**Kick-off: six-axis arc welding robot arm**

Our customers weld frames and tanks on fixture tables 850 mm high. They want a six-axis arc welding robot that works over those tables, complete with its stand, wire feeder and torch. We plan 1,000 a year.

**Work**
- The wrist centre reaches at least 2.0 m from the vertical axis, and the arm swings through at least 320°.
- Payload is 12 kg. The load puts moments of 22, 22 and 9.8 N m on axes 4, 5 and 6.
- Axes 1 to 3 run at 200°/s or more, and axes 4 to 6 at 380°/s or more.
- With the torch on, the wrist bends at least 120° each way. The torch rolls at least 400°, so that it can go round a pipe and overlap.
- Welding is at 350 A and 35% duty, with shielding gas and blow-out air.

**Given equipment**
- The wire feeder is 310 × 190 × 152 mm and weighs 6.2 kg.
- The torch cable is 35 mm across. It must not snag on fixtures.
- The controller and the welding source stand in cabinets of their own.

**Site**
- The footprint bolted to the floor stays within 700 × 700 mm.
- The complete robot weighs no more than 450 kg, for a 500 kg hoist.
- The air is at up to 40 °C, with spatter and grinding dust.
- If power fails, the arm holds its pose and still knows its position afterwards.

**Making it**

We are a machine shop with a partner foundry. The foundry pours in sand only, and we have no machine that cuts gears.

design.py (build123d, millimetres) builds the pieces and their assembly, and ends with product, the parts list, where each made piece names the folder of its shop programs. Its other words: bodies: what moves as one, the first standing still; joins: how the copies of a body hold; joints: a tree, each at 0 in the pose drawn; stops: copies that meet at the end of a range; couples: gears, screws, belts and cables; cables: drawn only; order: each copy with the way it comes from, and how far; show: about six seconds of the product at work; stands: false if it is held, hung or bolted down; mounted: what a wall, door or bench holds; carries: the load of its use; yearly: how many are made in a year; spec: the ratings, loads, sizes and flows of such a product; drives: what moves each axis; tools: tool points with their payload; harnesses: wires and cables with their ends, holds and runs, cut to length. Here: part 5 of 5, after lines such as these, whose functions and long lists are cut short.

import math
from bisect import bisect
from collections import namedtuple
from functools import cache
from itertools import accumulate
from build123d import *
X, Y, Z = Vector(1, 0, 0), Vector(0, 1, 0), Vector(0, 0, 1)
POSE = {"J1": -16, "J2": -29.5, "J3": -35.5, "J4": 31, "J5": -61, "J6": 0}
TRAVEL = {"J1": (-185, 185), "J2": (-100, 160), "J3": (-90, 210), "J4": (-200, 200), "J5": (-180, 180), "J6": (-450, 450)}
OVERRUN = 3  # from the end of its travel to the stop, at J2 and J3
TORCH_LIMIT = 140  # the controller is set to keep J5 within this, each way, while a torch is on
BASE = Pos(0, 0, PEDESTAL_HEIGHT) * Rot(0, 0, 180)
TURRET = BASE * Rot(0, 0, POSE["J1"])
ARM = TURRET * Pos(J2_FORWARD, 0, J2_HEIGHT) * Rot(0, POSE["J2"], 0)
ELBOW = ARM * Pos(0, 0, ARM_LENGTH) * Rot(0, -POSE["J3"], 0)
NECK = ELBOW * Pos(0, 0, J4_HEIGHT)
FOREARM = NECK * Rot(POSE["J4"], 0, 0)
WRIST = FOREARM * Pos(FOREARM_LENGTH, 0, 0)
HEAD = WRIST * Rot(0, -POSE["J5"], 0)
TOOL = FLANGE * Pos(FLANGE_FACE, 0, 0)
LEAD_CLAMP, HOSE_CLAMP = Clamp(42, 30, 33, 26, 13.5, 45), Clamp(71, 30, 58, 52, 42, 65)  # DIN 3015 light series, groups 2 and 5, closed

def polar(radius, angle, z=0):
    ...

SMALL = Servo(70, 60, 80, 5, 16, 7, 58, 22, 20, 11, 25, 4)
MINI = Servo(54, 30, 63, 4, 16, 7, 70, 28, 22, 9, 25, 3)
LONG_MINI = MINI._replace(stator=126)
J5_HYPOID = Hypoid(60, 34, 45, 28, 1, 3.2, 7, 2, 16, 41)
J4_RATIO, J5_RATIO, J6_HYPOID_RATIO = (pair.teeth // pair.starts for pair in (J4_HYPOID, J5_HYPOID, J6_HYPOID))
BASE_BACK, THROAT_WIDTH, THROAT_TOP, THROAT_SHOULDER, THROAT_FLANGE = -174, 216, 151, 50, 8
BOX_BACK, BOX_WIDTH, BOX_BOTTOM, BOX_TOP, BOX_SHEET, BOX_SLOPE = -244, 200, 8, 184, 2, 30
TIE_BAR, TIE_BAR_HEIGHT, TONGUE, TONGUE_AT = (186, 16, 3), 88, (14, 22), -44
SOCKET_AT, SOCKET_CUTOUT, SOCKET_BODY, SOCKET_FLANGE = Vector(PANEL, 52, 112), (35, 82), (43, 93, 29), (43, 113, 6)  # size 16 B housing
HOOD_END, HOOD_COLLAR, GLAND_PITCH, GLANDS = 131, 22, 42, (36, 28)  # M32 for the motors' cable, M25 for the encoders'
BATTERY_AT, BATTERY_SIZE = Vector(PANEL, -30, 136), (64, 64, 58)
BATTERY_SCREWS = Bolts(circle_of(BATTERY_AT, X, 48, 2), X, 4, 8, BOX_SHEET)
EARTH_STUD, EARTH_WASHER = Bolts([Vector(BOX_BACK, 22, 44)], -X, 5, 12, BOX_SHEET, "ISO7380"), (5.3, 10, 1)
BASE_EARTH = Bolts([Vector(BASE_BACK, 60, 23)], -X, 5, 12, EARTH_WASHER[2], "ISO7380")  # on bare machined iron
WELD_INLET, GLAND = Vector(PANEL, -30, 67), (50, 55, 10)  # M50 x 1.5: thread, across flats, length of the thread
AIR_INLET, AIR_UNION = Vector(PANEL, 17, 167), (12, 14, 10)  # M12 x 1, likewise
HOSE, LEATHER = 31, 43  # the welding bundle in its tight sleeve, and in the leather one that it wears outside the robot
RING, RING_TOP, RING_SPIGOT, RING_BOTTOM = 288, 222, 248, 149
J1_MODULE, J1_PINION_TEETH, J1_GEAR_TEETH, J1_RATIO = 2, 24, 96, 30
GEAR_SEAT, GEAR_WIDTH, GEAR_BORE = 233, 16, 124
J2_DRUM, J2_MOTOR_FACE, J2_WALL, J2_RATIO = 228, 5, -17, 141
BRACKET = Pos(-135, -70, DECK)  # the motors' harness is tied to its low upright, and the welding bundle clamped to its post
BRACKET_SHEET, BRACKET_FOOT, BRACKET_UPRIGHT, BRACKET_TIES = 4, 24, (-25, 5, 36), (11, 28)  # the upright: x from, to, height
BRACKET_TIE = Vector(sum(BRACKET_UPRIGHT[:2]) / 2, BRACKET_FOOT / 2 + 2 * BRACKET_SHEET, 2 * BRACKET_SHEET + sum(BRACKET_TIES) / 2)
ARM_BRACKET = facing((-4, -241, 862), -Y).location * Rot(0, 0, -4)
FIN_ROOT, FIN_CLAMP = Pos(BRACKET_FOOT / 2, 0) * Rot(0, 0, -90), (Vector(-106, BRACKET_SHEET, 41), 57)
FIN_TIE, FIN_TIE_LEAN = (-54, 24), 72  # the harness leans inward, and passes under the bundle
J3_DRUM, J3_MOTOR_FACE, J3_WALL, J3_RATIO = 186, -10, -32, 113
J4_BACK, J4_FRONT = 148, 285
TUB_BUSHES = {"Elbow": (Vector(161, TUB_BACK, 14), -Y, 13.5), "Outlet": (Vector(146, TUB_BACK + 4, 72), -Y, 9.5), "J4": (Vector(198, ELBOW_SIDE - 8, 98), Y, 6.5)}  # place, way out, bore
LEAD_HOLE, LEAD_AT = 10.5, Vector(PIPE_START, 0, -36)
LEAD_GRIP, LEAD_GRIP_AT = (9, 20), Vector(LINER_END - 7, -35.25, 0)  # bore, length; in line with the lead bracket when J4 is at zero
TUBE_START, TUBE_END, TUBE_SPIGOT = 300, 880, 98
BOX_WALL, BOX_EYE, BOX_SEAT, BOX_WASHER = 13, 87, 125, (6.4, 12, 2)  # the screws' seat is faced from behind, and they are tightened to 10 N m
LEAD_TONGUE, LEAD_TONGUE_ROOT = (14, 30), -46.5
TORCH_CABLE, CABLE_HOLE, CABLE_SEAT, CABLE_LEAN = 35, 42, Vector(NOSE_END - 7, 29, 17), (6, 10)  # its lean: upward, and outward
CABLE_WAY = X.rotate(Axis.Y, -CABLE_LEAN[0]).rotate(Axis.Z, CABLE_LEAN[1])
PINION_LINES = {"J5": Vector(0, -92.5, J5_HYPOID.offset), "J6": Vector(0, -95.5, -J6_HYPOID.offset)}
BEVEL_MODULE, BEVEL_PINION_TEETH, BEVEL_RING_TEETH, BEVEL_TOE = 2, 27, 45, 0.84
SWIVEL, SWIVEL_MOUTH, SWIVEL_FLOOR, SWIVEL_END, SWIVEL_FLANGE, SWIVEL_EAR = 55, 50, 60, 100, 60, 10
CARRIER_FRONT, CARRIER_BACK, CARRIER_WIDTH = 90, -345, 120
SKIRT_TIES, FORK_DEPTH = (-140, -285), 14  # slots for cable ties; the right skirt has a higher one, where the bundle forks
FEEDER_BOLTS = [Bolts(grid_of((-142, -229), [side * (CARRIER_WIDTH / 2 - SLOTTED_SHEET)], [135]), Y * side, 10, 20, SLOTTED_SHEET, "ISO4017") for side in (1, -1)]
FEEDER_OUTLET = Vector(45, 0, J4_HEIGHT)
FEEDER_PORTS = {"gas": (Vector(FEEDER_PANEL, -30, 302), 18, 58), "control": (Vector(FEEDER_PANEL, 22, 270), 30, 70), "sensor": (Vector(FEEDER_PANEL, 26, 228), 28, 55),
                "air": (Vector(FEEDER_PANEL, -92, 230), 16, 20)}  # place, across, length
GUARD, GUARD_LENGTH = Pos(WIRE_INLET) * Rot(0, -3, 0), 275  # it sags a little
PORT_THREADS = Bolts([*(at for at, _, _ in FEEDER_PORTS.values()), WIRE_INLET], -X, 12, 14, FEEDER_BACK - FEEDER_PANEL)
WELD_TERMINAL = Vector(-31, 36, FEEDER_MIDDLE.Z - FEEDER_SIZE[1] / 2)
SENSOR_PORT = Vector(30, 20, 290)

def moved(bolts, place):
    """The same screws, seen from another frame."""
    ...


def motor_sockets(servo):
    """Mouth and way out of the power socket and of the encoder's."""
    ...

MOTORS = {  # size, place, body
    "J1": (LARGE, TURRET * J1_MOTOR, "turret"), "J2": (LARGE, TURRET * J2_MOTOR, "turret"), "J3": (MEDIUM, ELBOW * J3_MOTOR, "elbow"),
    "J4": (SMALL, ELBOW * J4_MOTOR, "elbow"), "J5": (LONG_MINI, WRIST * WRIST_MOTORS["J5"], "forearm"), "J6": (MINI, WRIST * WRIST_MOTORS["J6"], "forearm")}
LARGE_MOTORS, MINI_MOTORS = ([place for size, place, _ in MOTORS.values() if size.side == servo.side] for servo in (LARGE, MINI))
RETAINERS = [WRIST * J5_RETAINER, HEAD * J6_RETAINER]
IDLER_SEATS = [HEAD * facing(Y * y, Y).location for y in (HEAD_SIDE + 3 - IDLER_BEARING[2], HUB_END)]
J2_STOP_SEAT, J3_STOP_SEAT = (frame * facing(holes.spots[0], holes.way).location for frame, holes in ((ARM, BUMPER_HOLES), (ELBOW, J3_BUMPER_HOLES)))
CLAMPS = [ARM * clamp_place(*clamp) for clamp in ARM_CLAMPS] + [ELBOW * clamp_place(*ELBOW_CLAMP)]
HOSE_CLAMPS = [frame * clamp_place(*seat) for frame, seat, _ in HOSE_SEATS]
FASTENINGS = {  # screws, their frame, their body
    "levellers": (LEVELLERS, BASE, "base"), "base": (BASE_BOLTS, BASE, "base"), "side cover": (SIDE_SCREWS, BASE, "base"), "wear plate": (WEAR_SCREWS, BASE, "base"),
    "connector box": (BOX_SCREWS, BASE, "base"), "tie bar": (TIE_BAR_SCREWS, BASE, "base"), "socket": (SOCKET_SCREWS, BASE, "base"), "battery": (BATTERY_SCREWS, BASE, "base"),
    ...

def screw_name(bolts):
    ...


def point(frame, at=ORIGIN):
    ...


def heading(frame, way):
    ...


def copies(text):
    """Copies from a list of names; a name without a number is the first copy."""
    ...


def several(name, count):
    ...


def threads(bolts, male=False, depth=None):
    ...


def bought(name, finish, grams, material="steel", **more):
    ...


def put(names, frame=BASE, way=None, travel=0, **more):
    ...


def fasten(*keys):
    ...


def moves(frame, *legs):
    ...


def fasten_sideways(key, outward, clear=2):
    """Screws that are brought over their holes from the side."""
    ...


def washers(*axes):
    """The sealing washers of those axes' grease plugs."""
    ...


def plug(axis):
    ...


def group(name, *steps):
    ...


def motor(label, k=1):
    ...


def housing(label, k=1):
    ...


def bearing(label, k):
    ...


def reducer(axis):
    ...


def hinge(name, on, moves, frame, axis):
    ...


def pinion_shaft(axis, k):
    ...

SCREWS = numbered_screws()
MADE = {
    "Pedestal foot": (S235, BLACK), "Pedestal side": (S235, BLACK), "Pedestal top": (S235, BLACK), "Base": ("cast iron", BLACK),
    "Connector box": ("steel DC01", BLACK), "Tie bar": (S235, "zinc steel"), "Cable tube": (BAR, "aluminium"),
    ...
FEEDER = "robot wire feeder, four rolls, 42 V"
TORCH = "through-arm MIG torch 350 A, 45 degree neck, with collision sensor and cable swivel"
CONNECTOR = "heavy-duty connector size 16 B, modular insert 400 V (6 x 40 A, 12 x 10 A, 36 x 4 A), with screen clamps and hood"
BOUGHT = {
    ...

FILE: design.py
    "Socket": bought(CONNECTOR, "#a9aeb2 paint", 380, "aluminium"), "Hood": bought(CONNECTOR, "#a9aeb2 paint", 500, "aluminium"),
    "Battery box": bought("encoder battery box 6 V with four alkaline C cells and a 0.5 A fuse", "black plastic", 340, "ABS", threads=threads(BATTERY_SCREWS)),
    "Wire feeder": bought(FEEDER, "#2a2724 paint", 6000, "aluminium", threads=[t for bolts in (*FEEDER_BOLTS, moved(PORT_THREADS, Pos(PORT_THREADS.grip, 0, 0))) for t in threads(bolts)]), "Feeder panel": bought(FEEDER, "#e8432a paint", 200, "aluminium"),
    **{piece: bought(*sold, threads=[thread]) for (piece, *sold), thread in zip((
        ("Gas coupling", "gas quick coupling", "brass", 50, "brass"), ("Control plug", "round connector, 6 poles", "black plastic", 70, "PA6"),
        ("Sensor plug", "round connector, 4 poles", "black plastic", 50, "PA6"), ("Air coupling", "push-in fitting for 8 mm hose", "brass", 25, "brass"),
        ("Conduit guard", "wire conduit coupling with spring guard", "chrome", 320)), threads(PORT_THREADS, male=True))},
    "Torch swivel": bought(TORCH, "black plastic", 180, "PA6-GF30"), "Torch sensor": bought(TORCH, "aluminium", 1000, "aluminium"), "Torch mount": bought(TORCH, "black plastic", 650, "PA6-GF30"),
    "Torch neck": bought(TORCH, "stainless steel", 420), "Gas nozzle": bought(TORCH, "brass", 90, "brass"),
    **{screw_name(bolts): {"bought": f"{bolts.standard} M{bolts.d}x{bolts.length}"} for bolts, _, _ in FASTENINGS.values()}}

FEEDER_PLUGS = "Gas coupling, Control plug, Sensor plug, Air coupling, Conduit guard"
TORCH_PARTS = "Torch sensor, Torch mount, Torch neck, Gas nozzle"
BODIES = {
    "base": "Pedestal foot, Base, J1 reducer case",
    "turret": f"Turret, J1 reducer carrier, J1 carrier seal, Cable tube, {several('Tube seal', 2)}, Cable bracket, Hose clamp-1, Shoulder cover, Cover stay, {several('Insert', 2)}, {several('Cover washer', 2)}, "
              f"{several('Eye bolt', 2)}, {several('Eye washer', 2)}, {washers('J1', 'J2')}, {housing('Main')}, {housing('Main', 2)}, {several('Main motor seal', 2)}, J2 reducer case, J2 case seal",
    "lower arm": f"Lower arm, J2 reducer carrier, J3 reducer carrier, {several('Arm dowel', 2)}, J2 pilot seal, J2 rim seal, J3 pilot seal, J3 rim seal, J2 stop pin, Bumper, {several('Cable clamp', 3)}, Arm bracket, Hose clamp-3",

    "elbow": f"Elbow housing, J3 reducer case, J3 case seal, {housing('J3')}, J3 motor seal, {housing('J4')}, J4 motor seal, J3 cover, J4 cover, {several('Cover pillar', 2)}, {several('J4 bearing outer', 2)}, Seal ring, J4 front seal, "
             f"{several('J4 lip seal', 2)}, {several('Thrust bearing outer', 2)}, Pinion cartridge, Cartridge shim, Cartridge seal, J4 pinion shim, {washers('J3', 'J3 drain', 'J4')}, Feeder insulator, {several('Insulating bush', 4)}, "
             f"Back plate, Pipe collar, Guide pipe, Lead liner, Lead grip, Grommet, Elbow grommet, Outlet grommet, J4 grommet, J3 stop pin, J3 bumper, Cable clamp-4, Feeder carrier, Hose bracket, Hose clamp-2, Slotted bracket, {several('Nut', 4)}, Wire feeder, Feeder panel, {FEEDER_PLUGS}",
    "forearm": f"Forearm tube, J4 spindle, J4 ring gear, {several('J4 bearing inner', 2)}, Motor box, Box dowel, {several('Box washer', 6)}, Lead sleeve, Lead bracket, Box lid, Pipe bush, Pipe lip seal, Torch grommet, {several('Plate dowel', 2)}, "
               f"Motor plate, {housing('J5')}, {housing('J6')}, {several('Wrist motor seal', 2)}, {several('Pinion bearing outer', 4)}, {several('Pinion spacer', 4)}, Wrist housing, Wrist cover, Wrist bearing outer-1, Bearing retainer-1, Wrist lip seal-1, "
               f"Spindle shim, Mesh shim, {several('Pinion shim', 4)}, {several('Spacer seal', 2)}, Wrist cover seal, Outer ring shim-1, {washers('J5', 'J5 drain')}",
    "wrist head": f"Wrist head, J5 hub, J5 ring gear, Wrist bearing inner-1, {several('Idler bearing outer', 2)}, Wrist bearing outer-2, Bearing retainer-2, Wrist lip seal-2, Sleeve lip seal, Torch swivel, "
                  f"Inner ring shim-1, Inner ring shim-2, Outer ring shim-2, {washers('J6', 'J6 drain')}",
    "flange": f"Tool flange, Bevel ring, Wrist bearing inner-2, Inner ring shim-3, Inner ring shim-4, Dowel, Torch insulator, {several('Compression limiter', 6)}, {several('Torch insert', 4)}, {TORCH_PARTS}",
    "J1 input": "J1 reducer input, Centre gear", "J1 rotor": "Main rotor-1, J1 pinion, Shaft washer", "J2 rotor": "Main rotor-2, J2 reducer input",
    "J3 rotor": "J3 rotor, J3 reducer input", "J4 rotor": "J4 rotor, J4 pinion, Thrust bearing inner-1, Thrust bearing inner-2, Thrust nut",
    "J5 rotor": "J5 rotor, Coupling-1, J5 pinion, Locknut-1, Pinion bearing inner-1, Pinion bearing inner-2",
    "J6 rotor": "J6 rotor, Coupling-2, J6 pinion, Locknut-2, Pinion bearing inner-3, Pinion bearing inner-4",
    "J6 idler": f"Bevel pinion, J6 ring gear, Bevel shim, Idler shim, Idler key, Idler washer, {several('Idler bearing inner', 2)}"}

JOINTS = [
    hinge("J1", "base", "turret", TURRET * Pos(0, 0, RING_TOP), Z), hinge("J2", "turret", "lower arm", ARM, Y), hinge("J3", "lower arm", "elbow", ELBOW, -Y),
    hinge("J4", "elbow", "forearm", NECK * Pos(J4_FRONT, 0, 0), X), hinge("J5", "forearm", "wrist head", WRIST, -Y), hinge("J6", "wrist head", "flange", TOOL, X),
    hinge("J1 input", "turret", "J1 input", TURRET * Pos(0, 0, GEAR_SEAT), Z), hinge("J6 idler", "wrist head", "J6 idler", IDLER_SEATS[0], Z),
    *(hinge(f"{axis} rotor", body, f"{axis} rotor", place, Z) for axis, (_, place, body) in MOTORS.items())]

# The buffers meet their lugs a little beyond the controller's range. J1 turns more than once round, and so has only the seats for a stop.
STOPS = [{"joint": axis, "at": end + math.copysign(OVERRUN, end) - POSE[axis], "between": copies(pair)} for axis, pair in (("J2", "Bumper, Turret"), ("J3", "J3 bumper, Lower arm")) for end in TRAVEL[axis]]

# The hypoid pairs are bought as lapped sets and run in the robot's own housings.
COUPLES = [{"follows": follows, "drive": drive, "ratio": ratio, "between": copies(between), **({"unit": True} if unit else {})} for follows, drive, ratio, between, unit in (
    ("J1 input", "J1", J1_RATIO, "J1 reducer input, J1 reducer carrier", True),
    ("J1 rotor", "J1 input", -J1_GEAR_TEETH / J1_PINION_TEETH, "J1 pinion, Centre gear", False),
    ("J2 rotor", "J2", J2_RATIO, "J2 reducer input, J2 reducer carrier", True),
    ("J3 rotor", "J3", J3_RATIO, "J3 reducer input, J3 reducer carrier", True),
    ("J4 rotor", "J4", J4_RATIO, "J4 pinion, J4 ring gear", False),
    ("J5 rotor", "J5", J5_RATIO, "J5 pinion, J5 ring gear", False),
    ("J6 idler", "J6", BEVEL_RING_TEETH / BEVEL_PINION_TEETH, "Bevel pinion, Bevel ring", False),
    ("J6 rotor", "J6 idler", J6_HYPOID_RATIO, "J6 pinion, J6 ring gear", False))]

# Torque at the joint is the motor's times the ratio, at 80% through a cycloidal reducer, and at 60, 44 and 65% through the hypoid pairs of J4, J5 and J6;
# the amplifiers limit the peak to three times that at most.
# J5 is rated at welding speed, with a friction of 0.1. It needs 29.3 N m: 22 for the load, 1.4 for the head, and 5.9 that J6 puts on it through the idler.
DRIVES = [{"joint": axis, "by": [f"{label} stator-{k}", f"{label} rotor-{k}"], "rated": rated, "peak": peak, "speed": speed, "brake": True, **more} for axis, label, k, rated, peak, speed, more in (
    ("J1", "Main", 1, 1100, 2400, 260, {}), ("J2", "Main", 2, 1350, 3000, 240, {}), ("J3", "J3", 1, 520, 1400, 265, {}),
    ("J4", "J4", 1, 50, 140, 430, {}), ("J5", "J5", 1, 37, 70, 450, {"range_with_torch": [side * TORCH_LIMIT - POSE["J5"] for side in (-1, 1)]}), ("J6", "J6", 1, 16, 48, 720, {"with": "J5"}))]

# The motors' shafts slide into their gears and couplings, and drive by their keys.
# The bearing retainers, J5 hub, bevel ring, motor box and its lid are bedded in liquid gasket, which is left off
JOINS = [
    *([f"Pedestal side-{k}", other, "weld"] for k in range(1, 5) for other in ("Pedestal foot-1", "Pedestal top-1", f"Pedestal side-{k % 4 + 1}")),
    *([*copies(pair), "glue"] for pair in ("Guide pipe, Pipe collar", "Lead liner, Pipe collar", "Box gasket, Base", *(f"Compression limiter-{k}, Torch insulator" for k in range(1, 7)))),
    *([*copies(pair), "press"] for pair in (
        "Dowel, Tool flange", "J4 lip seal-1, Seal ring", "J4 lip seal-2, Elbow housing", "Sleeve lip seal, Wrist head", "Pipe lip seal, Pipe bush", "Torch grommet, Pipe bush", "Grommet-1, Pipe collar",
        *(f"{name} grommet, Elbow housing" for name in TUB_BUSHES), "J4 bearing inner-2, J4 spindle", "J6 ring gear, Bevel pinion",
        "Box dowel, Forearm tube", "Lead grip, Lead liner", "Lead sleeve, Motor box",
        *(pair for k in (1, 2) for pair in (
            f"Wrist lip seal-{k}, Bearing retainer-{k}", f"J4 bearing outer-{k}, Elbow housing", f"Idler bearing outer-{k}, J5 hub",
            f"Idler bearing inner-{k}, Bevel pinion", f"Pinion bearing inner-{k}, J5 pinion", f"Pinion bearing inner-{k + 2}, J6 pinion",
            f"Thrust bearing inner-{k}, J4 pinion", f"Arm dowel-{k}, Lower arm", f"Insert-{k}, Shoulder cover", f"Coupling-{k}, J{k + 4} pinion", f"Base dowel-{k}, Pedestal top", f"Plate dowel-{k}, Motor box"))))]

ORDER = [
    put("Pedestal foot"), *(put(f"Pedestal side-{k + 1}", BASE, polar(1, 90 * k + 15), 150) for k in range(4)), put("Pedestal top", BASE, Z, 40), *fasten("levellers"),
    put(several("Floor anchor", 4), BASE, Z, 60), put(several("Base dowel", 2), BASE, Z, 30), put("Wear plate", BASE, Z, 30), *fasten("wear plate"),
    group("cable tube", put("Cable tube"), put("Tube seal-1", TURRET, Z, 140), put("Tube seal-2", TURRET, Z, 30)),
    group("base", put("Base"), put(reducer("J1"), BASE, Z, 40), *fasten("J1 case"), put("Centre gear", BASE, Z, 30), *fasten("centre gear"),
          put("J1 carrier seal", BASE, Z, 40), put("Turret", BASE, Z, 60), *fasten("J1 carrier"), put("@cable tube", BASE, -Z, 300), *fasten("cable tube"), *plug("J1"), *plug("J1 drain"), *plug("J2"),
          put("Side cover", BASE, Y, 20), *fasten("side cover"), put("Box gasket", BASE, -X, 20)),
    put("@base", BASE, Z, 60), *fasten_sideways("base", lambda p: p), put("Tie bar", BASE, -X, 30), *fasten("tie bar"), put(several("Box pillar", 4), BASE, -X, 30),
    put("Cable bracket", TURRET, Z, 60), *fasten("bracket"),
    group("J2 stop", put("J2 stop pin"), put("Bumper", J2_STOP_SEAT, -Z, 80)),
    group("lower arm", put("Lower arm"), put(several("Arm dowel", 2), ARM, Y, 40), put("@J2 stop", J2_STOP_SEAT, Z, 50), *fasten("J2 stop")),
    put("J2 case seal", TURRET, -Y, 100), put(reducer("J2"), TURRET, -Y, 160), *fasten("J2 case"), put("J2 pilot seal, J2 rim seal", TURRET, -Y, 60),
    put("@lower arm", TURRET, -Y, 80), *fasten("J2 carrier"),
    group("J1 motor", put(motor("Main")), put("Main motor seal-1", TURRET, -Z, 70), put("J1 pinion", TURRET, -Z, 60), put("Shaft washer", TURRET, -Z, 20), *fasten("J1 pinion")),
    put("@J1 motor", TURRET, Z, 330), *fasten("J1 motor"),
    put("Main motor seal-2", TURRET, Y, 220), put(motor("Main", 2), TURRET, Y, 260), *fasten("J2 motor"), put(several("Eye washer", 2), TURRET, Z, 20), put(several("Eye bolt", 2), TURRET, Z, 30),
    put("Cover stay", TURRET, Z, 80), *fasten("stay"),
    group("seal ring", put("Seal ring"), put("J4 lip seal-1", NECK, X, 20), put("J4 front seal", NECK, -X, 20)),
    group("bush", put("Pipe bush"), put("Pipe lip seal", NECK, -X, 20)), group("motor box", put("Motor box"), put("Lead sleeve", NECK, -X, 30)),
    group("forearm", put("Forearm tube"), put("J4 spindle", NECK, -X, 30), *fasten("spindle"), put("@seal ring", NECK, -X, 110), put(bearing("J4", 2), NECK, -X, 90),
          put("Box dowel", NECK, X, 20), put("@motor box", NECK, X, 600), put(several("Box washer", 6), NECK, X, 40),
          put("Lead bracket", path=moves(FOREARM, (X, 40), (-Y, 90))), *fasten("motor box"), put("@bush", path=moves(FOREARM, (X, 70), (Y, 8), (X, 45), (Y, 110))), *fasten("bush 1", "bush 2"),
          put(several("Plate dowel", 2), NECK, X, 20)),
    group("J4 shaft", put("J4 pinion"), put(bearing("Thrust", 1), ELBOW, Y, 50), put(bearing("Thrust", 2), ELBOW, Y, 30), put("Thrust nut", ELBOW, Y, 20)),
    group("cartridge", put("Pinion cartridge"), put("Cartridge shim", ELBOW, -Y, 40), put("@J4 shaft", ELBOW, -Y, 50), put("Cartridge seal", ELBOW, -Y, 60)),
    group("J3 stop", put("J3 stop pin"), put("J3 bumper", J3_STOP_SEAT, -Z, 80)),
    # The housing is warmed to 110 C, so that both J4 bearings drop in with no force on their balls.
    group("elbow", put("Elbow housing"), put(bearing("J4", 1), NECK, -X, 110), put("@forearm", NECK, X, 120), *fasten_sideways("seal ring", lambda p: p - X * p.X, 8),
          put("J4 pinion shim", ELBOW, Y, 40), put("@cartridge", ELBOW, Y, 70), *fasten("cartridge"),
          put("Spindle shim, Mesh shim", NECK, -X, 100), put("J4 ring gear", NECK, -X, 100), *fasten("J4 gear"), put("J4 lip seal-2", NECK, -X, 50),
          put("J3 case seal", ELBOW, -Y, 60), put(reducer("J3"), ELBOW, -Y, 90), *fasten("J3 case"), put("J3 pilot seal, J3 rim seal", ELBOW, -Y, 40), put("@J3 stop", J3_STOP_SEAT, Z, 50), *fasten("J3 stop"),
          *plug("J3"), *plug("J3 drain"), *plug("J4")),
    put("@elbow", ELBOW, Y, 60), *fasten("J3 carrier"), put("J3 motor seal", ELBOW, Y, 120), put(motor("J3"), ELBOW, Y, 160), *fasten("J3 motor"),
    put("J4 motor seal", ELBOW, Y, 20), put(motor("J4"), ELBOW, Y, 50), *fasten("J4 motor"), put(several("Cover pillar", 2), ELBOW, Y, 30),
    put("Back plate", NECK, -X, 20), *fasten("back plate"),
    group("guide pipe", put("Guide pipe"), put("Pipe collar", NECK, -X, 40), put("Lead liner", NECK, X, 900), put("Lead grip", NECK, X, 720), put("Grommet-1", NECK, -X, 30)),
    put("@guide pipe", NECK, -X, 930), *fasten("collar"),
    group("flange", put("Tool flange"), put("Inner ring shim-3", HEAD, -X, 80), put(bearing("Wrist", 2), HEAD, -X, 80), put("Inner ring shim-4", HEAD, -X, 80),
          put("Bevel ring", HEAD, -X, 70), *fasten("bevel ring"), put("Dowel", HEAD, X, 20)),
    # The bevel pinion goes in while a sleeve can still back the first bearing's inner ring; the second is then pressed on both of its rings at once.
    group("hub", put("J5 hub"), put(bearing("Idler", 1), HEAD, Y, 20), put("Bevel shim", HEAD, Y, 20), put("Bevel pinion", HEAD, Y, 70), put(bearing("Idler", 2), HEAD, -Y, 40),
          put("Idler shim", HEAD, -Y, 40), put("Idler key", HEAD, X, 50), put("Inner ring shim-1", HEAD, -Y, 60)),
    *(group(f"{axis} retainer", put(f"Bearing retainer-{k}"), put(f"Wrist lip seal-{k}", RETAINERS[k - 1], -Z, 20)) for k, axis in enumerate(PINION_LINES, 1)),
    group("head", put("Wrist head"), put("Sleeve lip seal", HEAD, X, 80), put("@hub", HEAD, -Y, 40), *fasten("hub"), put("Outer ring shim-2", HEAD, X, 30), put("@flange", HEAD, X, 80),
          put("@J6 retainer", HEAD, X, 30), *fasten("J6 retainer")),
    pinion_shaft("J5", 1), pinion_shaft("J6", 2),
    group("wrist", put("Wrist housing"), put("Outer ring shim-1", WRIST, Y, 40), put(bearing("Wrist", 1), WRIST, Y, 40), put("@J5 retainer", WRIST, Y, 30), *fasten("J5 retainer"),
          put("@head", WRIST, Y, 80), put("Inner ring shim-2", WRIST, -Y, 60), put("J5 ring gear", WRIST, -Y, 60), *fasten("J5 gear"), put("Pinion shim-3, Pinion shim-4", WRIST, -X, 110),
          put("@J5 shaft", WRIST, -X, 170, lead=-J5_HYPOID.lead, at=point(MINI_MOTORS[0])), put("@J6 shaft", WRIST, -X, 170),
          put("Pinion spacer-2, Pinion spacer-4", WRIST, -X, 70), put("J6 ring gear", WRIST, -Y, 50), put("Idler washer", WRIST, -Y, 30), *fasten("idler"),
          put("Wrist cover seal", WRIST, -Y, 20), put("Wrist cover", WRIST, -Y, 30), *fasten("wrist cover"), *plug("J5"), *plug("J5 drain"), *plug("J6"), *plug("J6 drain"),
          put(several("Spacer seal", 2), WRIST, -X, 30), put(several("Pinion shim", 2), WRIST, -X, 30),
          put("Motor plate", WRIST, -X, 30), *fasten("wrist"), put(several("Wrist motor seal", 2), WRIST, -X, 20),
          put(motor("J5"), WRIST, -X, 40), *fasten("J5 motor"), put(motor("J6"), WRIST, -X, 220), *fasten("J6 motor")),
    put("@wrist", WRIST, X, 200), *fasten_sideways("motor plate", lambda p: Z * p.Z, 50),
    put("Earth lock washer-2", BASE, -X, 80), put("Elbow grommet, Outlet grommet", ELBOW, -Y, 30), put("J4 grommet", ELBOW, Y, 30), put("Arm bracket", ARM, -Y, 30), *fasten("arm bracket"),
    put(several("Cable clamp", 4), ARM, -Y, 30), *fasten("clamp 1", "clamp 2", "clamp 3", "clamp 4"), put("Earth stud-2", BASE, -X, 80),
    put("Box lid", FOREARM, -Y, 40), *fasten("lid"), put("J3 cover", ELBOW, Y, 120), *fasten("J3 cover"), put("J4 cover", ELBOW, Y, 130), *fasten("J4 cover"),
    group("dome", put("Shoulder cover"), put(several("Insert", 2), TURRET, -Z, 30)),
    put("@dome", TURRET, Z, 250), put(several("Cover washer", 2), TURRET, Z, 20), *fasten("shoulder cover", "flap 1", "flap 2"), put(", ".join(SCREWS["dome"]), TURRET, -Z, 240),
    put("Feeder carrier", ELBOW, Z, 60), put("Hose bracket", ELBOW, Z, 30), *fasten("carrier", "heel"), put("Feeder insulator", ELBOW, Z, 30), put("Slotted bracket", ELBOW, Z, 30),
    put(several("Insulating bush", 4), ELBOW, Z, 20), *fasten("slotted bracket"), put(several("Nut", 4), ELBOW, -Z, 20),
    put("Wire feeder, Feeder panel", ELBOW, Z, 80), *fasten("feeder left", "feeder right"), put(FEEDER_PLUGS, ELBOW, -X, 30),
    *(put(f"Hose clamp-{k}", place, Z, 30) for k, place in enumerate(HOSE_CLAMPS, 1)), *fasten("turret hose", "elbow hose", "lower arm hose"),
    group("connector box", put("Connector box"), put("Socket, Hood", BASE, -X, 30), *fasten("socket"), put("Battery box", BASE, -X, 30), *fasten("battery"),
          put("Hose gland, Air union", BASE, -X, 20), put("Gland nut", BASE, X, 20), put("Union nut", path=moves(BASE, (X, 9), (-Z, 50), (X, 80))),
          put("Earth stud-1", BASE, -X, 30), put("Earth lock washer-1", BASE, X, 20), put("Earth nut", BASE, X, 20)),
    put("@connector box", BASE, -X, 90), *fasten("connector box"),
    group("insulator", put("Torch insulator"), put(several("Compression limiter", 6), TOOL, X, 30), put(several("Torch insert", 4), TOOL, X, 20)),
    put("@insulator", TOOL, X, 30), *fasten("insulator"), put(TORCH_PARTS, TOOL, X, 110), *fasten("torch"),
    put("Torch swivel", HEAD, -X, 110), *fasten("swivel"), put("Torch grommet", FOREARM, CABLE_WAY, 30)]

SHOW = [
    {"move": {"J1": 50, "J2": 15, "J3": 20, "J4": -60, "J5": 10, "J6": -230}, "seconds": 1.5},
    {"move": {"J1": 35, "J2": 55, "J3": 25, "J4": -31, "J5": 35, "J6": 0}, "seconds": 1.2},
    {"move": {"J1": 0, "J2": 55, "J3": 25, "J4": -31, "J5": 35, "J6": 30}, "seconds": 2.2, "steady": True},
    {"move": {"J1": -140, "J2": 10, "J3": 25, "J4": 60, "J5": 0, "J6": 230}, "seconds": 1.6},
    {"move": {axis: 0 for axis in POSE}, "seconds": 1.5}]

# ================================================================ wiring
# The controller and the welding source stand in cabinets of their own, with the amplifiers, brake outputs and the stop circuit.
#   Motor power: 200 V three-phase from one amplifier an axis, each with its earth.
#     Without end / for seconds: J1, J2 21 / 47 A (0.57 N m an amp), J3 9 / 24 A, J4 2.2 / 6 A, J5 2.2 / 4.2 A, J6 1.2 / 3.6 A.
#   Brakes: 24 V, 0.3 to 0.9 A each; they close when the stop circuit cuts them.
#   Encoders: 5 V, 0.2 A and a twisted serial pair each; 4.84 V is left at J6, with 5 m of cable to the controller. 6 V from the battery box keeps their counts.
#     Each screen goes through the metal shells of its plugs and by its drain wire to a clamp on the socket's earthed frame.
#   All of these come in at the base's socket and run in the harness "Motors"; those of J5 and J6 go on from the elbow in "Wrist".
#   Welding current 350 A at 35% duty, gas, blow-out air, the feeder's 42 V and the collision sensor's 24 V run in "Welding", and on in "Torch".
Leads = namedtuple("Leads", "size amps brake_size brake_amps plugs")
MAIN_LEADS, WRIST_PLUGS = Leads("4 mm2", 21, "AWG22", 0.9, ("M23 6", "M12 8")), ("Micro-Fit 2x3", "M8 6")
MOTOR_LEADS = {"J1": MAIN_LEADS, "J2": MAIN_LEADS, "J3": Leads("1.5 mm2", 9, "AWG22", 0.6, ("M17 6", "M12 8")),
               "J4": Leads("AWG22", 2.2, "AWG22", 0.4, ("M12 power 6", "M8 6")), "J5": Leads("AWG20", 2.2, "AWG24", 0.3, WRIST_PLUGS), "J6": Leads("AWG24", 1.2, "AWG24", 0.3, WRIST_PLUGS)}
RELAY_PLUGS = {"J5 power": ("M17 6", (156, 56, -6)), "J6 power": ("M17 6", (133, 56, 6)), "J5 encoder": ("M8 6", (168, 56, 18)), "J6 encoder": ("M8 6", (152, 56, 22))}  # under the J3 cover
MOTOR_COPIES = {drive["joint"]: drive["by"][0] for drive in DRIVES}
PHASES = (("U", "red"), ("V", "white"), ("W", "black"), ("PE", "green-yellow"))
PINS_AN_AXIS = 12


def end(on, by, frame, at, out, **more):
    return {**({"on": on} if on else {}), "by": by, "at": point(frame, at), "out": heading(frame, out), **more}


def hold(frame, at, along, **by):
    return {**by, "at": point(frame, at), "along": heading(frame, along)}


def led(frame, *points):
    return [point(frame, p) for p in points]


def motor_ends(*axes):
    ends = {}
    for axis in axes:
        servo, place, _ = MOTORS[axis]
        on = MOTOR_COPIES[axis].replace("stator", "encoder" if servo.side == MINI.side else "brake")
        for use, plug, socket in zip(("power", "encoder"), MOTOR_LEADS[axis].plugs, motor_sockets(servo)):
            ends[f"{axis} {use}"] = end(on, plug, place, *socket, row=heading(place, Z if servo == SMALL else X), keyed="by the length of its branch, and labelled", fitted_in_place=servo.side == MINI.side)
        if servo == LONG_MINI:
            ends[f"{axis} encoder"].update(exit=heading(place, X), row=heading(place, Y))
    return ends


def motor_wires(axis, start, pin=0):
    leads = MOTOR_LEADS[axis]
    lines = [*((net, f"{leads.size} {colour}", leads.amps * (net != "PE")) for net, colour in PHASES),
             *((net, f"{leads.brake_size} {colour}", leads.brake_amps) for net, colour in (("BK+", "yellow"), ("BK-", "blue")))]
    return [[net if net == "PE" else f"{axis}_{net}", f"{start}.{pin + k}", f"{axis} power.{k}", f"{wire} PTFE flex 600 V", load] for k, (net, wire, load) in enumerate(lines, 1)]


def encoder_cable(axis, start, pin=0):
    cores = (("+5V", "red 0.34 mm2", 0.2), ("0V", "black 0.34 mm2", 0.2), (f"{axis}_REQ", "white", 0), (f"{axis}_XREQ", "brown", 0), ("+6V", "grey", 0.01),
             ("PE>SCREEN" if start == "socket" else "SCREEN", "silver", 0))
    return {"kind": "6x0.14 screened robot cable in twisted pairs, with 0.34 supply cores and a drain wire", "d": 4.5, "from": start, "to": f"{axis} encoder",
            "cores": [[net, str(pin + k), str(k), colour, amps] for k, (net, colour, amps) in enumerate(cores, 1)]}


def covered(cover, *via):
    return {"via": list(via), "cover": cover}


def branches(start, axis, lengths, frame, *ways, to="{}"):
    """The sleeved power lead and the encoder's cable, each with its own way or with the same."""
    power, encoder = ([start, length, *led(frame, *way), to.format(f"{axis} {use}")] for use, length, way in zip(("power", "encoder"), lengths, (ways[0], ways[-1])))
    return [covered("sleeve", *power), encoder]


def bush_hold(name):
    at, way, _ = TUB_BUSHES[name]
    return hold(ELBOW, at - way * 4, way, by=f"{name} grommet-1")


# The socket has 18 power and 36 signal contacts. The earths and screens go to its frame, and the battery's lines are spliced behind it; both are numbered as pins
# Each earth's ring terminal lies on its lock washer, under the nut or the screw's head; these are drawn closed
# The harness makes half a turn round the inside of the base before it rises through J1, so that a long stretch shares the twist.
FIRST_PINS = {axis: PINS_AN_AXIS * k for k, axis in enumerate(MOTORS)}
MOTOR_HARNESS = {
    "name": "Motors", "after": "Cable clamp-4",
    "ends": {"socket": end("Hood-1", f"heavy-duty {6 * PINS_AN_AXIS + 2}", BASE, SOCKET_AT + X * BOX_SHEET, X, drawn="Socket-1", amps=40),
             "battery": end("Battery box-1", "spade 4.8", BASE, BATTERY_AT, X, pitch=9, row=heading(BASE, Y)),
             "box earth": end("Earth stud-1", "ring M5", BASE, EARTH_STUD.spots[0] + X * EARTH_WASHER[2], Z, row=heading(BASE, X)),
             "base earth": end("Earth stud-2", "ring M5", BASE, BASE_EARTH.spots[0] - X * EARTH_WASHER[2], Z, row=heading(BASE, -X)),
             "backup": {"by": "splice", "pitch": 6, "row": heading(BASE, Z), **hold(BASE, (-205, 10, 146), Y)},
             **motor_ends("J1", "J2", "J3", "J4"),
             **{name: end(None, plug, ELBOW, at, -Y, body="elbow", mates=f"Wrist.{name} in", keyed="by its coding") for name, (plug, at) in RELAY_PLUGS.items()}},
    "holds": {"base": hold(BASE, (BASE_BACK + 14, TONGUE_AT, TIE_BAR_HEIGHT + 25), X, tie="Tie bar-1"),
              "turret": hold(TURRET * BRACKET, BRACKET_TIE + Y * 10.5, X, tie="Cable bracket-1"),
              **{f"clamp {k}": hold(place, Z * (LEAD_CLAMP.height / 2), Y, by=f"Cable clamp-{k}") for k, place in enumerate(CLAMPS, 1)},
              "fin": hold(ARM * ARM_BRACKET * FIN_ROOT, (FIN_TIE[0], 2 * BRACKET_SHEET + 7.5, 2 * BRACKET_SHEET + FIN_TIE[1]), X.rotate(Axis.Y, -FIN_TIE_LEAN), tie="Arm bracket-1"),
              "elbow": bush_hold("Elbow"), "J4": bush_hold("J4")},
    "runs": [covered("sleeve", "socket", 165, "base"), ["battery", 60, "backup"], ["backup", 80, "socket"],
             ["box earth", 105, *led(BASE, (-220, 30, 92)), "socket"], ["base earth", 190, *led(BASE, (-160, 55, 62), (-195, 85, 70), (-195, 80, 105)), "socket"],
             covered("sleeve", "base", 730, *led(BASE, (-80, -72, 105), (10, -80, 98), (72, -28, 88), (58, 36, 90), (12, 40, 122), (-8, 22, 180)), *led(TURRET, (-16, 6, 255), (-65, -28, 312)), "turret"),
             *branches("turret", "J1", (190, 195), TURRET, *([(-200, y, 324), (-165, 25, 345)] for y in (-25, -12))),
             *branches("turret", "J2", (315, 360), TURRET, *([(-60, -15, z), (10, 22, z), (65, 55, 338)] for z in (332, 324))),
             covered("sleeve", "turret", 700, *led(TURRET, (-198, -75, 314), (-160, -180, 275), (-60, -300, 262), (25, -320, 365)), "clamp 1", 266, "clamp 2", 252, "clamp 3",
                     316, *led(ARM, (-40, -295, 750), (15, -310, 850)), "fin", 455, *led(ELBOW, (-60, -195, 135), (-30, -160, 205), (25, -175, 150), (90, -135, 98)), "clamp 4",
                     225, *led(ELBOW, (245, -108, 62), (195, -115, 18), (165, -90, 14)), "elbow",
                     180, *led(ELBOW, (178, 0, 45), (195, 35, 88)), "J4"),
             *branches("elbow", "J3", (185, 185), ELBOW, *([(130, -12, z), (85, 20, z)] for z in (-22, 26))),
             *branches("J4", "J4", (130, 135), ELBOW, [(203, 120, 88), (214, 155, 70)], [(198, 120, 92), (200, 155, 78)]),
             *branches("elbow", "J5", (70, 90), ELBOW, []), *branches("elbow", "J6", (75, 90), ELBOW, [])],
    "wires": [*(wire for axis, pin in FIRST_PINS.items() for wire in motor_wires(axis, "socket", pin)),
              *(["+6V", "backup.1", f"socket.{pin + 11}", "AWG26 red", 0.01] for pin in FIRST_PINS.values()),
              *(["0V", "backup.2", f"socket.{pin + 8}", "AWG26 black", 0.01] for pin in FIRST_PINS.values()),
              ["+6V", "battery.1", "backup.1", "AWG22 red", 0.06], ["0V", "battery.2", "backup.2", "AWG22 black", 0.06],
              *(["PE", f"{name} earth.1", f"socket.{6 * PINS_AN_AXIS + k}", "4 mm2 flex green-yellow"] for k, name in enumerate(("box", "base"), 1))],
    "cables": [encoder_cable(axis, "socket", pin + 6) for axis, pin in FIRST_PINS.items()]}

# The wrist's leads are threaded through the collar with bare contacts, held on the guide pipe by a rubber grip and pushed in with it.
# They lie still inside the liner, and wind round the pipe only beyond it, where a plastic sleeve keeps them off the forearm's cast wall.
WRIST_HARNESS = {
    "name": "Wrist", "after": "Grommet-1",
    "ends": {**{f"{name} in": end(None, plug, ELBOW, at, Y, body="elbow", mates=f"Motors.{name}", keyed="by its coding") for name, (plug, at) in RELAY_PLUGS.items()}, **motor_ends("J5", "J6")},
    "holds": {"outlet": {**bush_hold("Outlet"), "after": "Outlet grommet-1"}, "collar": hold(NECK, LEAD_AT + X * 4, X, by="Grommet-1"),
              "pipe": hold(NECK, LEAD_GRIP_AT, X, by="Lead grip-1"),
              "post": hold(FOREARM, (TUBE_END + BOX_WALL + 20, LEAD_TONGUE_ROOT + 2 * BOX_WASHER[2] + 5, 0), X, tie="Lead bracket-1", after="@guide pipe")},
    "runs": [*branches("outlet", "J5", (240, 230), ELBOW, [(150, 30, 50), (172, 95, 36), (165, 125, 12)], [(135, 30, 48), (128, 85, 40), (148, 112, 30)], to="{} in"),
             *branches("outlet", "J6", (235, 235), ELBOW, [(140, 30, 50), (142, 95, 46), (136, 126, 25)], [(128, 30, 48), (112, 85, 42), (130, 112, 32)], to="{} in"),
             covered("sleeve", "outlet", 240, *led(ELBOW, (135, -88, 95), (105, -70, 150), (88, -25, 177)), "collar", 214, *led(NECK, (240, -25, -25)), "pipe",
                     592, *led(NECK, (490, -29, -22), (630, -6, -36), (770, -19, -31)), "post"),
             *branches("post", "J5", (100, 100), FOREARM, []), *branches("post", "J6", (150, 130), FOREARM, [])],
    "wires": [wire for axis in PINION_LINES for wire in motor_wires(axis, f"{axis} power in")],
    "cables": [encoder_cable(axis, f"{axis} encoder in") for axis in PINION_LINES]}

# The bundle is gripped by a gland where it comes in. It lies in a coil on the wear plate, which gives J1 a metre to twist
# From the turret it hangs in one free arc behind the lower arm, in a leather sleeve that is padded out to the clamps' bore.
# Behind the feeder, the spare length of the welding lead and of the sensor's lies in two loops, each sleeved against spatter.
WELD_CABLE, WELD_AMPS, HIDE, WELD_SLEEVE, SENSOR_SLEEVE = "70 mm2 silicone flex black", 207, f"leather sleeve {LEATHER - 1}", 20, 14
WELDING_HARNESS = {
    "name": "Welding", "after": "Hose clamp-3",
    "ends": {"source": end(None, "open", BASE, WELD_INLET - X * 120, X),
             "air in": end("Air union-1", "fitting", BASE, AIR_INLET + X * AIR_UNION[2], X, exit=heading(BASE, -Z)),
             "weld": end("Wire feeder-1", "ferrule", ELBOW, WELD_TERMINAL, -Z),
             **{use: end(on, "fitting" if use in ("gas", "air") else "mould", ELBOW, FEEDER_PORTS[use][0] - X * FEEDER_PORTS[use][2], -X,
                         **({"exit": heading(ELBOW, -Z)} if use == "air" else {})) for use, on in zip(FEEDER_PORTS, copies(FEEDER_PLUGS))}},
    "holds": {"gland": hold(BASE, WELD_INLET - X * 20, X, by="Hose gland-1"), "inlet": hold(BASE, WELD_INLET + X * 60, X),
              **{name: hold(HOSE_CLAMPS[k], Z * (HOSE_CLAMP.height / 2), Y, by=f"Hose clamp-{k + 1}") for k, name in enumerate(("turret", "elbow", "arm"))},
              **{name: hold(ELBOW, (x, -(CARRIER_WIDTH + HOSE) / 2 - 1, z), along, tie="Feeder carrier-1") for name, x, z, along in zip(("skirt", "fork"), SKIRT_TIES, (62, 84), (X, (1, 0, -0.1)))},
              **{name: hold(ELBOW, (x, (CARRIER_WIDTH + WELD_SLEEVE) / 2 + 1, 62), along, tie="Feeder carrier-1") for name, x, along in zip(("front tie", "rear tie"), SKIRT_TIES, (X, (1, 0, -0.35)))},
              "sleeve end": hold(ELBOW, (-430, -5, 92), (0.7, 0, 1))},
    "runs": [covered("sleeve", "source", 101, "gland", 81, "inlet", 1060, *led(BASE, (-70, -80, 36), (30, -100, 24), (105, -20, 23), (60, 80, 24), (-40, 70, 35), (-50, 0, 85), (5, -20, 165)),
                     *led(TURRET, (15, 5, 240), (-15, 20, 300), (-55, 8, 356)), "turret"),
             covered(HIDE, "turret", 1333, *led(TURRET, (-104, -118, 365), (-195, -365, 395), (-275, -470, 550), (-328, -470, 815), (-377, -380, 1090), (-389, -320, 1210)), "arm",
                     770, *led(ELBOW, (-135, -215, 215), (-90, -235, 262), (15, -280, 235), (125, -300, 175), (190, -255, 125), (155, -160, 125)), "elbow"),
             covered("sleeve", "elbow", 250, *led(ELBOW, (-5, -78, 163), (-50, -80, 112), (-90, -78, 72)), "skirt", 148, "fork"),
             ["fork", 190, *led(ELBOW, (-340, -88, 100), (-362, -92, 150)), "air"],
             ["air in", 150, *led(BASE, (-222, 14, 110), (-212, -10, 76)), "inlet"],
             ["fork", 494, *led(ELBOW, (-340, -88, 92), (-385, -90, 98), (-440, -80, 96), (-498, -55, 123), (-523, -40, 184), (-503, -32, 247), (-447, -30, 293)), "gas"],
             ["fork", 402, *led(ELBOW, (-362, -80, 84), (-425, -62, 78), (-470, -20, 104), (-487, 12, 162), (-467, 22, 225)), "control"],
             covered(f"sleeve {SENSOR_SLEEVE}", "fork", 320, *led(ELBOW, (-335, -82, 58), (-374, -80, 26), (-422, -65, 10), (-468, -38, 24), (-468, -15, 62)), "sleeve end"),
             ["sleeve end", 180, *led(ELBOW, (-436, 0, 140), (-428, 22, 195)), "sensor"],
             {**covered(f"sleeve {WELD_SLEEVE}", "fork", 402, *led(ELBOW, (-355, -66, 68), (-407, -42, 65), (-445, 10, 80), (-422, 62, 106), (-363, 78, 102), (-322, 75, 80)), "rear tie"), "dressed": True},
             covered(f"sleeve {WELD_SLEEVE}", "rear tie", 148, "front tie", 215, *led(ELBOW, (-70, 78, 80), (-32, 66, 125)), "weld")],
    "wires": [["WELD", "source.11", "weld.1", WELD_CABLE, WELD_AMPS]],
    "cables": [{"kind": "rubber hose 14x6 black", "d": 14, "from": "source", "to": "gas"}, {"kind": "PU hose 8x5 blue", "d": 8, "from": "air in", "to": "air"},
               {"kind": "10x0.75 robot cable", "d": 12, "from": "source", "to": "control", "amps": 4}, {"kind": "4x0.5 screened robot cable", "d": 8, "from": "source", "to": "sensor", "amps": 0.1}]}

# The torch cable is threaded from the wrist, screwed to the feeder, and gripped in the forearm's nose, so that each axis has a stretch of its own:
# J4 twists the straight length in the guide pipe, J5 swings the bow, and J6 turns in the swivel.
# The welding current runs in four fine ropes round the wire's liner, inside a smooth rubber jacket. At 154 degrees of J5 the torch meets the forearm.
JACKET, ROPES = f"sleeve {TORCH_CABLE - 1}", 4

TORCH_HARNESS = {
    "name": "Torch",
    "ends": {"feeder": end("Wire feeder-1", "screw", ELBOW, FEEDER_OUTLET, X), "torch": end("Torch swivel-1", "mould", HEAD, X * SWIVEL_FLOOR, -X),
             "port": end("Wire feeder-1", "M8 4", ELBOW, SENSOR_PORT, X)},
    "holds": {"fork": hold(ELBOW, FEEDER_OUTLET + X * 65, X), "nose": hold(FOREARM, CABLE_SEAT - CABLE_WAY * 4, CABLE_WAY, by="Torch grommet-1")},
    "runs": [["feeder", 65, "fork"], ["port", 160, *led(ELBOW, (92, 32, 274), (72, 40, 252), (66, 22, 228)), "fork"],
             covered(JACKET, "fork", 928, *led(FOREARM, (600, 0, 0), (900, 5, 0)), "nose", 460, *led(FOREARM, (1110, 38, 32), (1214, 50, 78), (1291, 25, 62)), "torch")],
    "wires": [["WELD", f"feeder.{k + 1}", f"torch.{k + 1}", "16 mm2 silicone flex black", WELD_AMPS / ROPES] for k in range(ROPES)],
    "cables": [{"kind": kind, "d": d, "from": start, "to": "torch"} for kind, d, start in (
        ("PU hose 8x5 black", 8, "feeder"), ("PU hose 6x4 blue", 6, "feeder"), ("PTFE hose 6x2 black, the wire's liner", 6, "feeder"), ("4x0.25 robot cable", 5, "port"))]}

CONTROLLER_CABLES = [{
    "name": name,
    "ends": {"hood": end("Hood-1", "mould", BASE, SOCKET_AT + Vector(-HOOD_END, 0, z), -X), "controller": end(None, "open", BASE, SOCKET_AT + Vector(-255 - z, 0, -130), Z)},
    "runs": [["hood", length, "controller"]],
    "cables": [{"kind": kind, "d": d, "from": "controller", "to": "hood"}]} for name, z, length, kind, d in (
        ("Motor supply", GLAND_PITCH / 2, 250, "8x4 + 16x1.5 + 12x0.5 robot cable", 25), ("Encoder supply", -GLAND_PITCH / 2, 172, "12x0.75 + 6x2x0.25 screened cable in twisted pairs", 14))]

HARNESSES = [MOTOR_HARNESS, WRIST_HARNESS, WELDING_HARNESS, TORCH_HARNESS, *CONTROLLER_CABLES]

# The conduit that brings the welding wire from its drum.
CABLES = [{"d": 11, "finish": "black plastic", "through": [["elbow", point(ELBOW * GUARD, (-far, 0, rise)), heading(ELBOW * GUARD, (-1, 0, slope))] for far, rise, slope in ((GUARD_LENGTH, 0, 0), (460, 18, 0.2))]}]

product = {
    "name": "Six-axis arc welding robot",
    "yearly": 1000,
    "pieces": {**{name: {"folder": name.lower().replace(" ", "_"), "material": material, "finish": finish} for name, (material, finish) in MADE.items()}, **BOUGHT},
    "bodies": {body: copies(names) + [copy for key, (_, _, on) in FASTENINGS.items() if on == body for copy in SCREWS[key]] for body, names in BODIES.items()},
    "joins": JOINS,
    "joints": JOINTS,
    "stops": STOPS,
    "couples": COUPLES,
    "drives": DRIVES,
    "tools": [{"on": "Tool flange-1", "at": point(TOOL), "payload_kg": 12}],
    "harnesses": HARNESSES,
    "cables": CABLES,
    "order": ORDER,
    "show": SHOW,
    "stands": False,
    "mounted": ["Pedestal foot-1", *copies(several("Floor anchor", 4))],
    "carries": [{"on": ["Tool flange-1"], "newtons": 120}],
    "spec": {"grams": 390000,
             "loads": [{"joint": axis, "newton_metres": moment} for axis, moment in (("J4", 22), ("J5", 22), ("J6", 9.8))]},
}
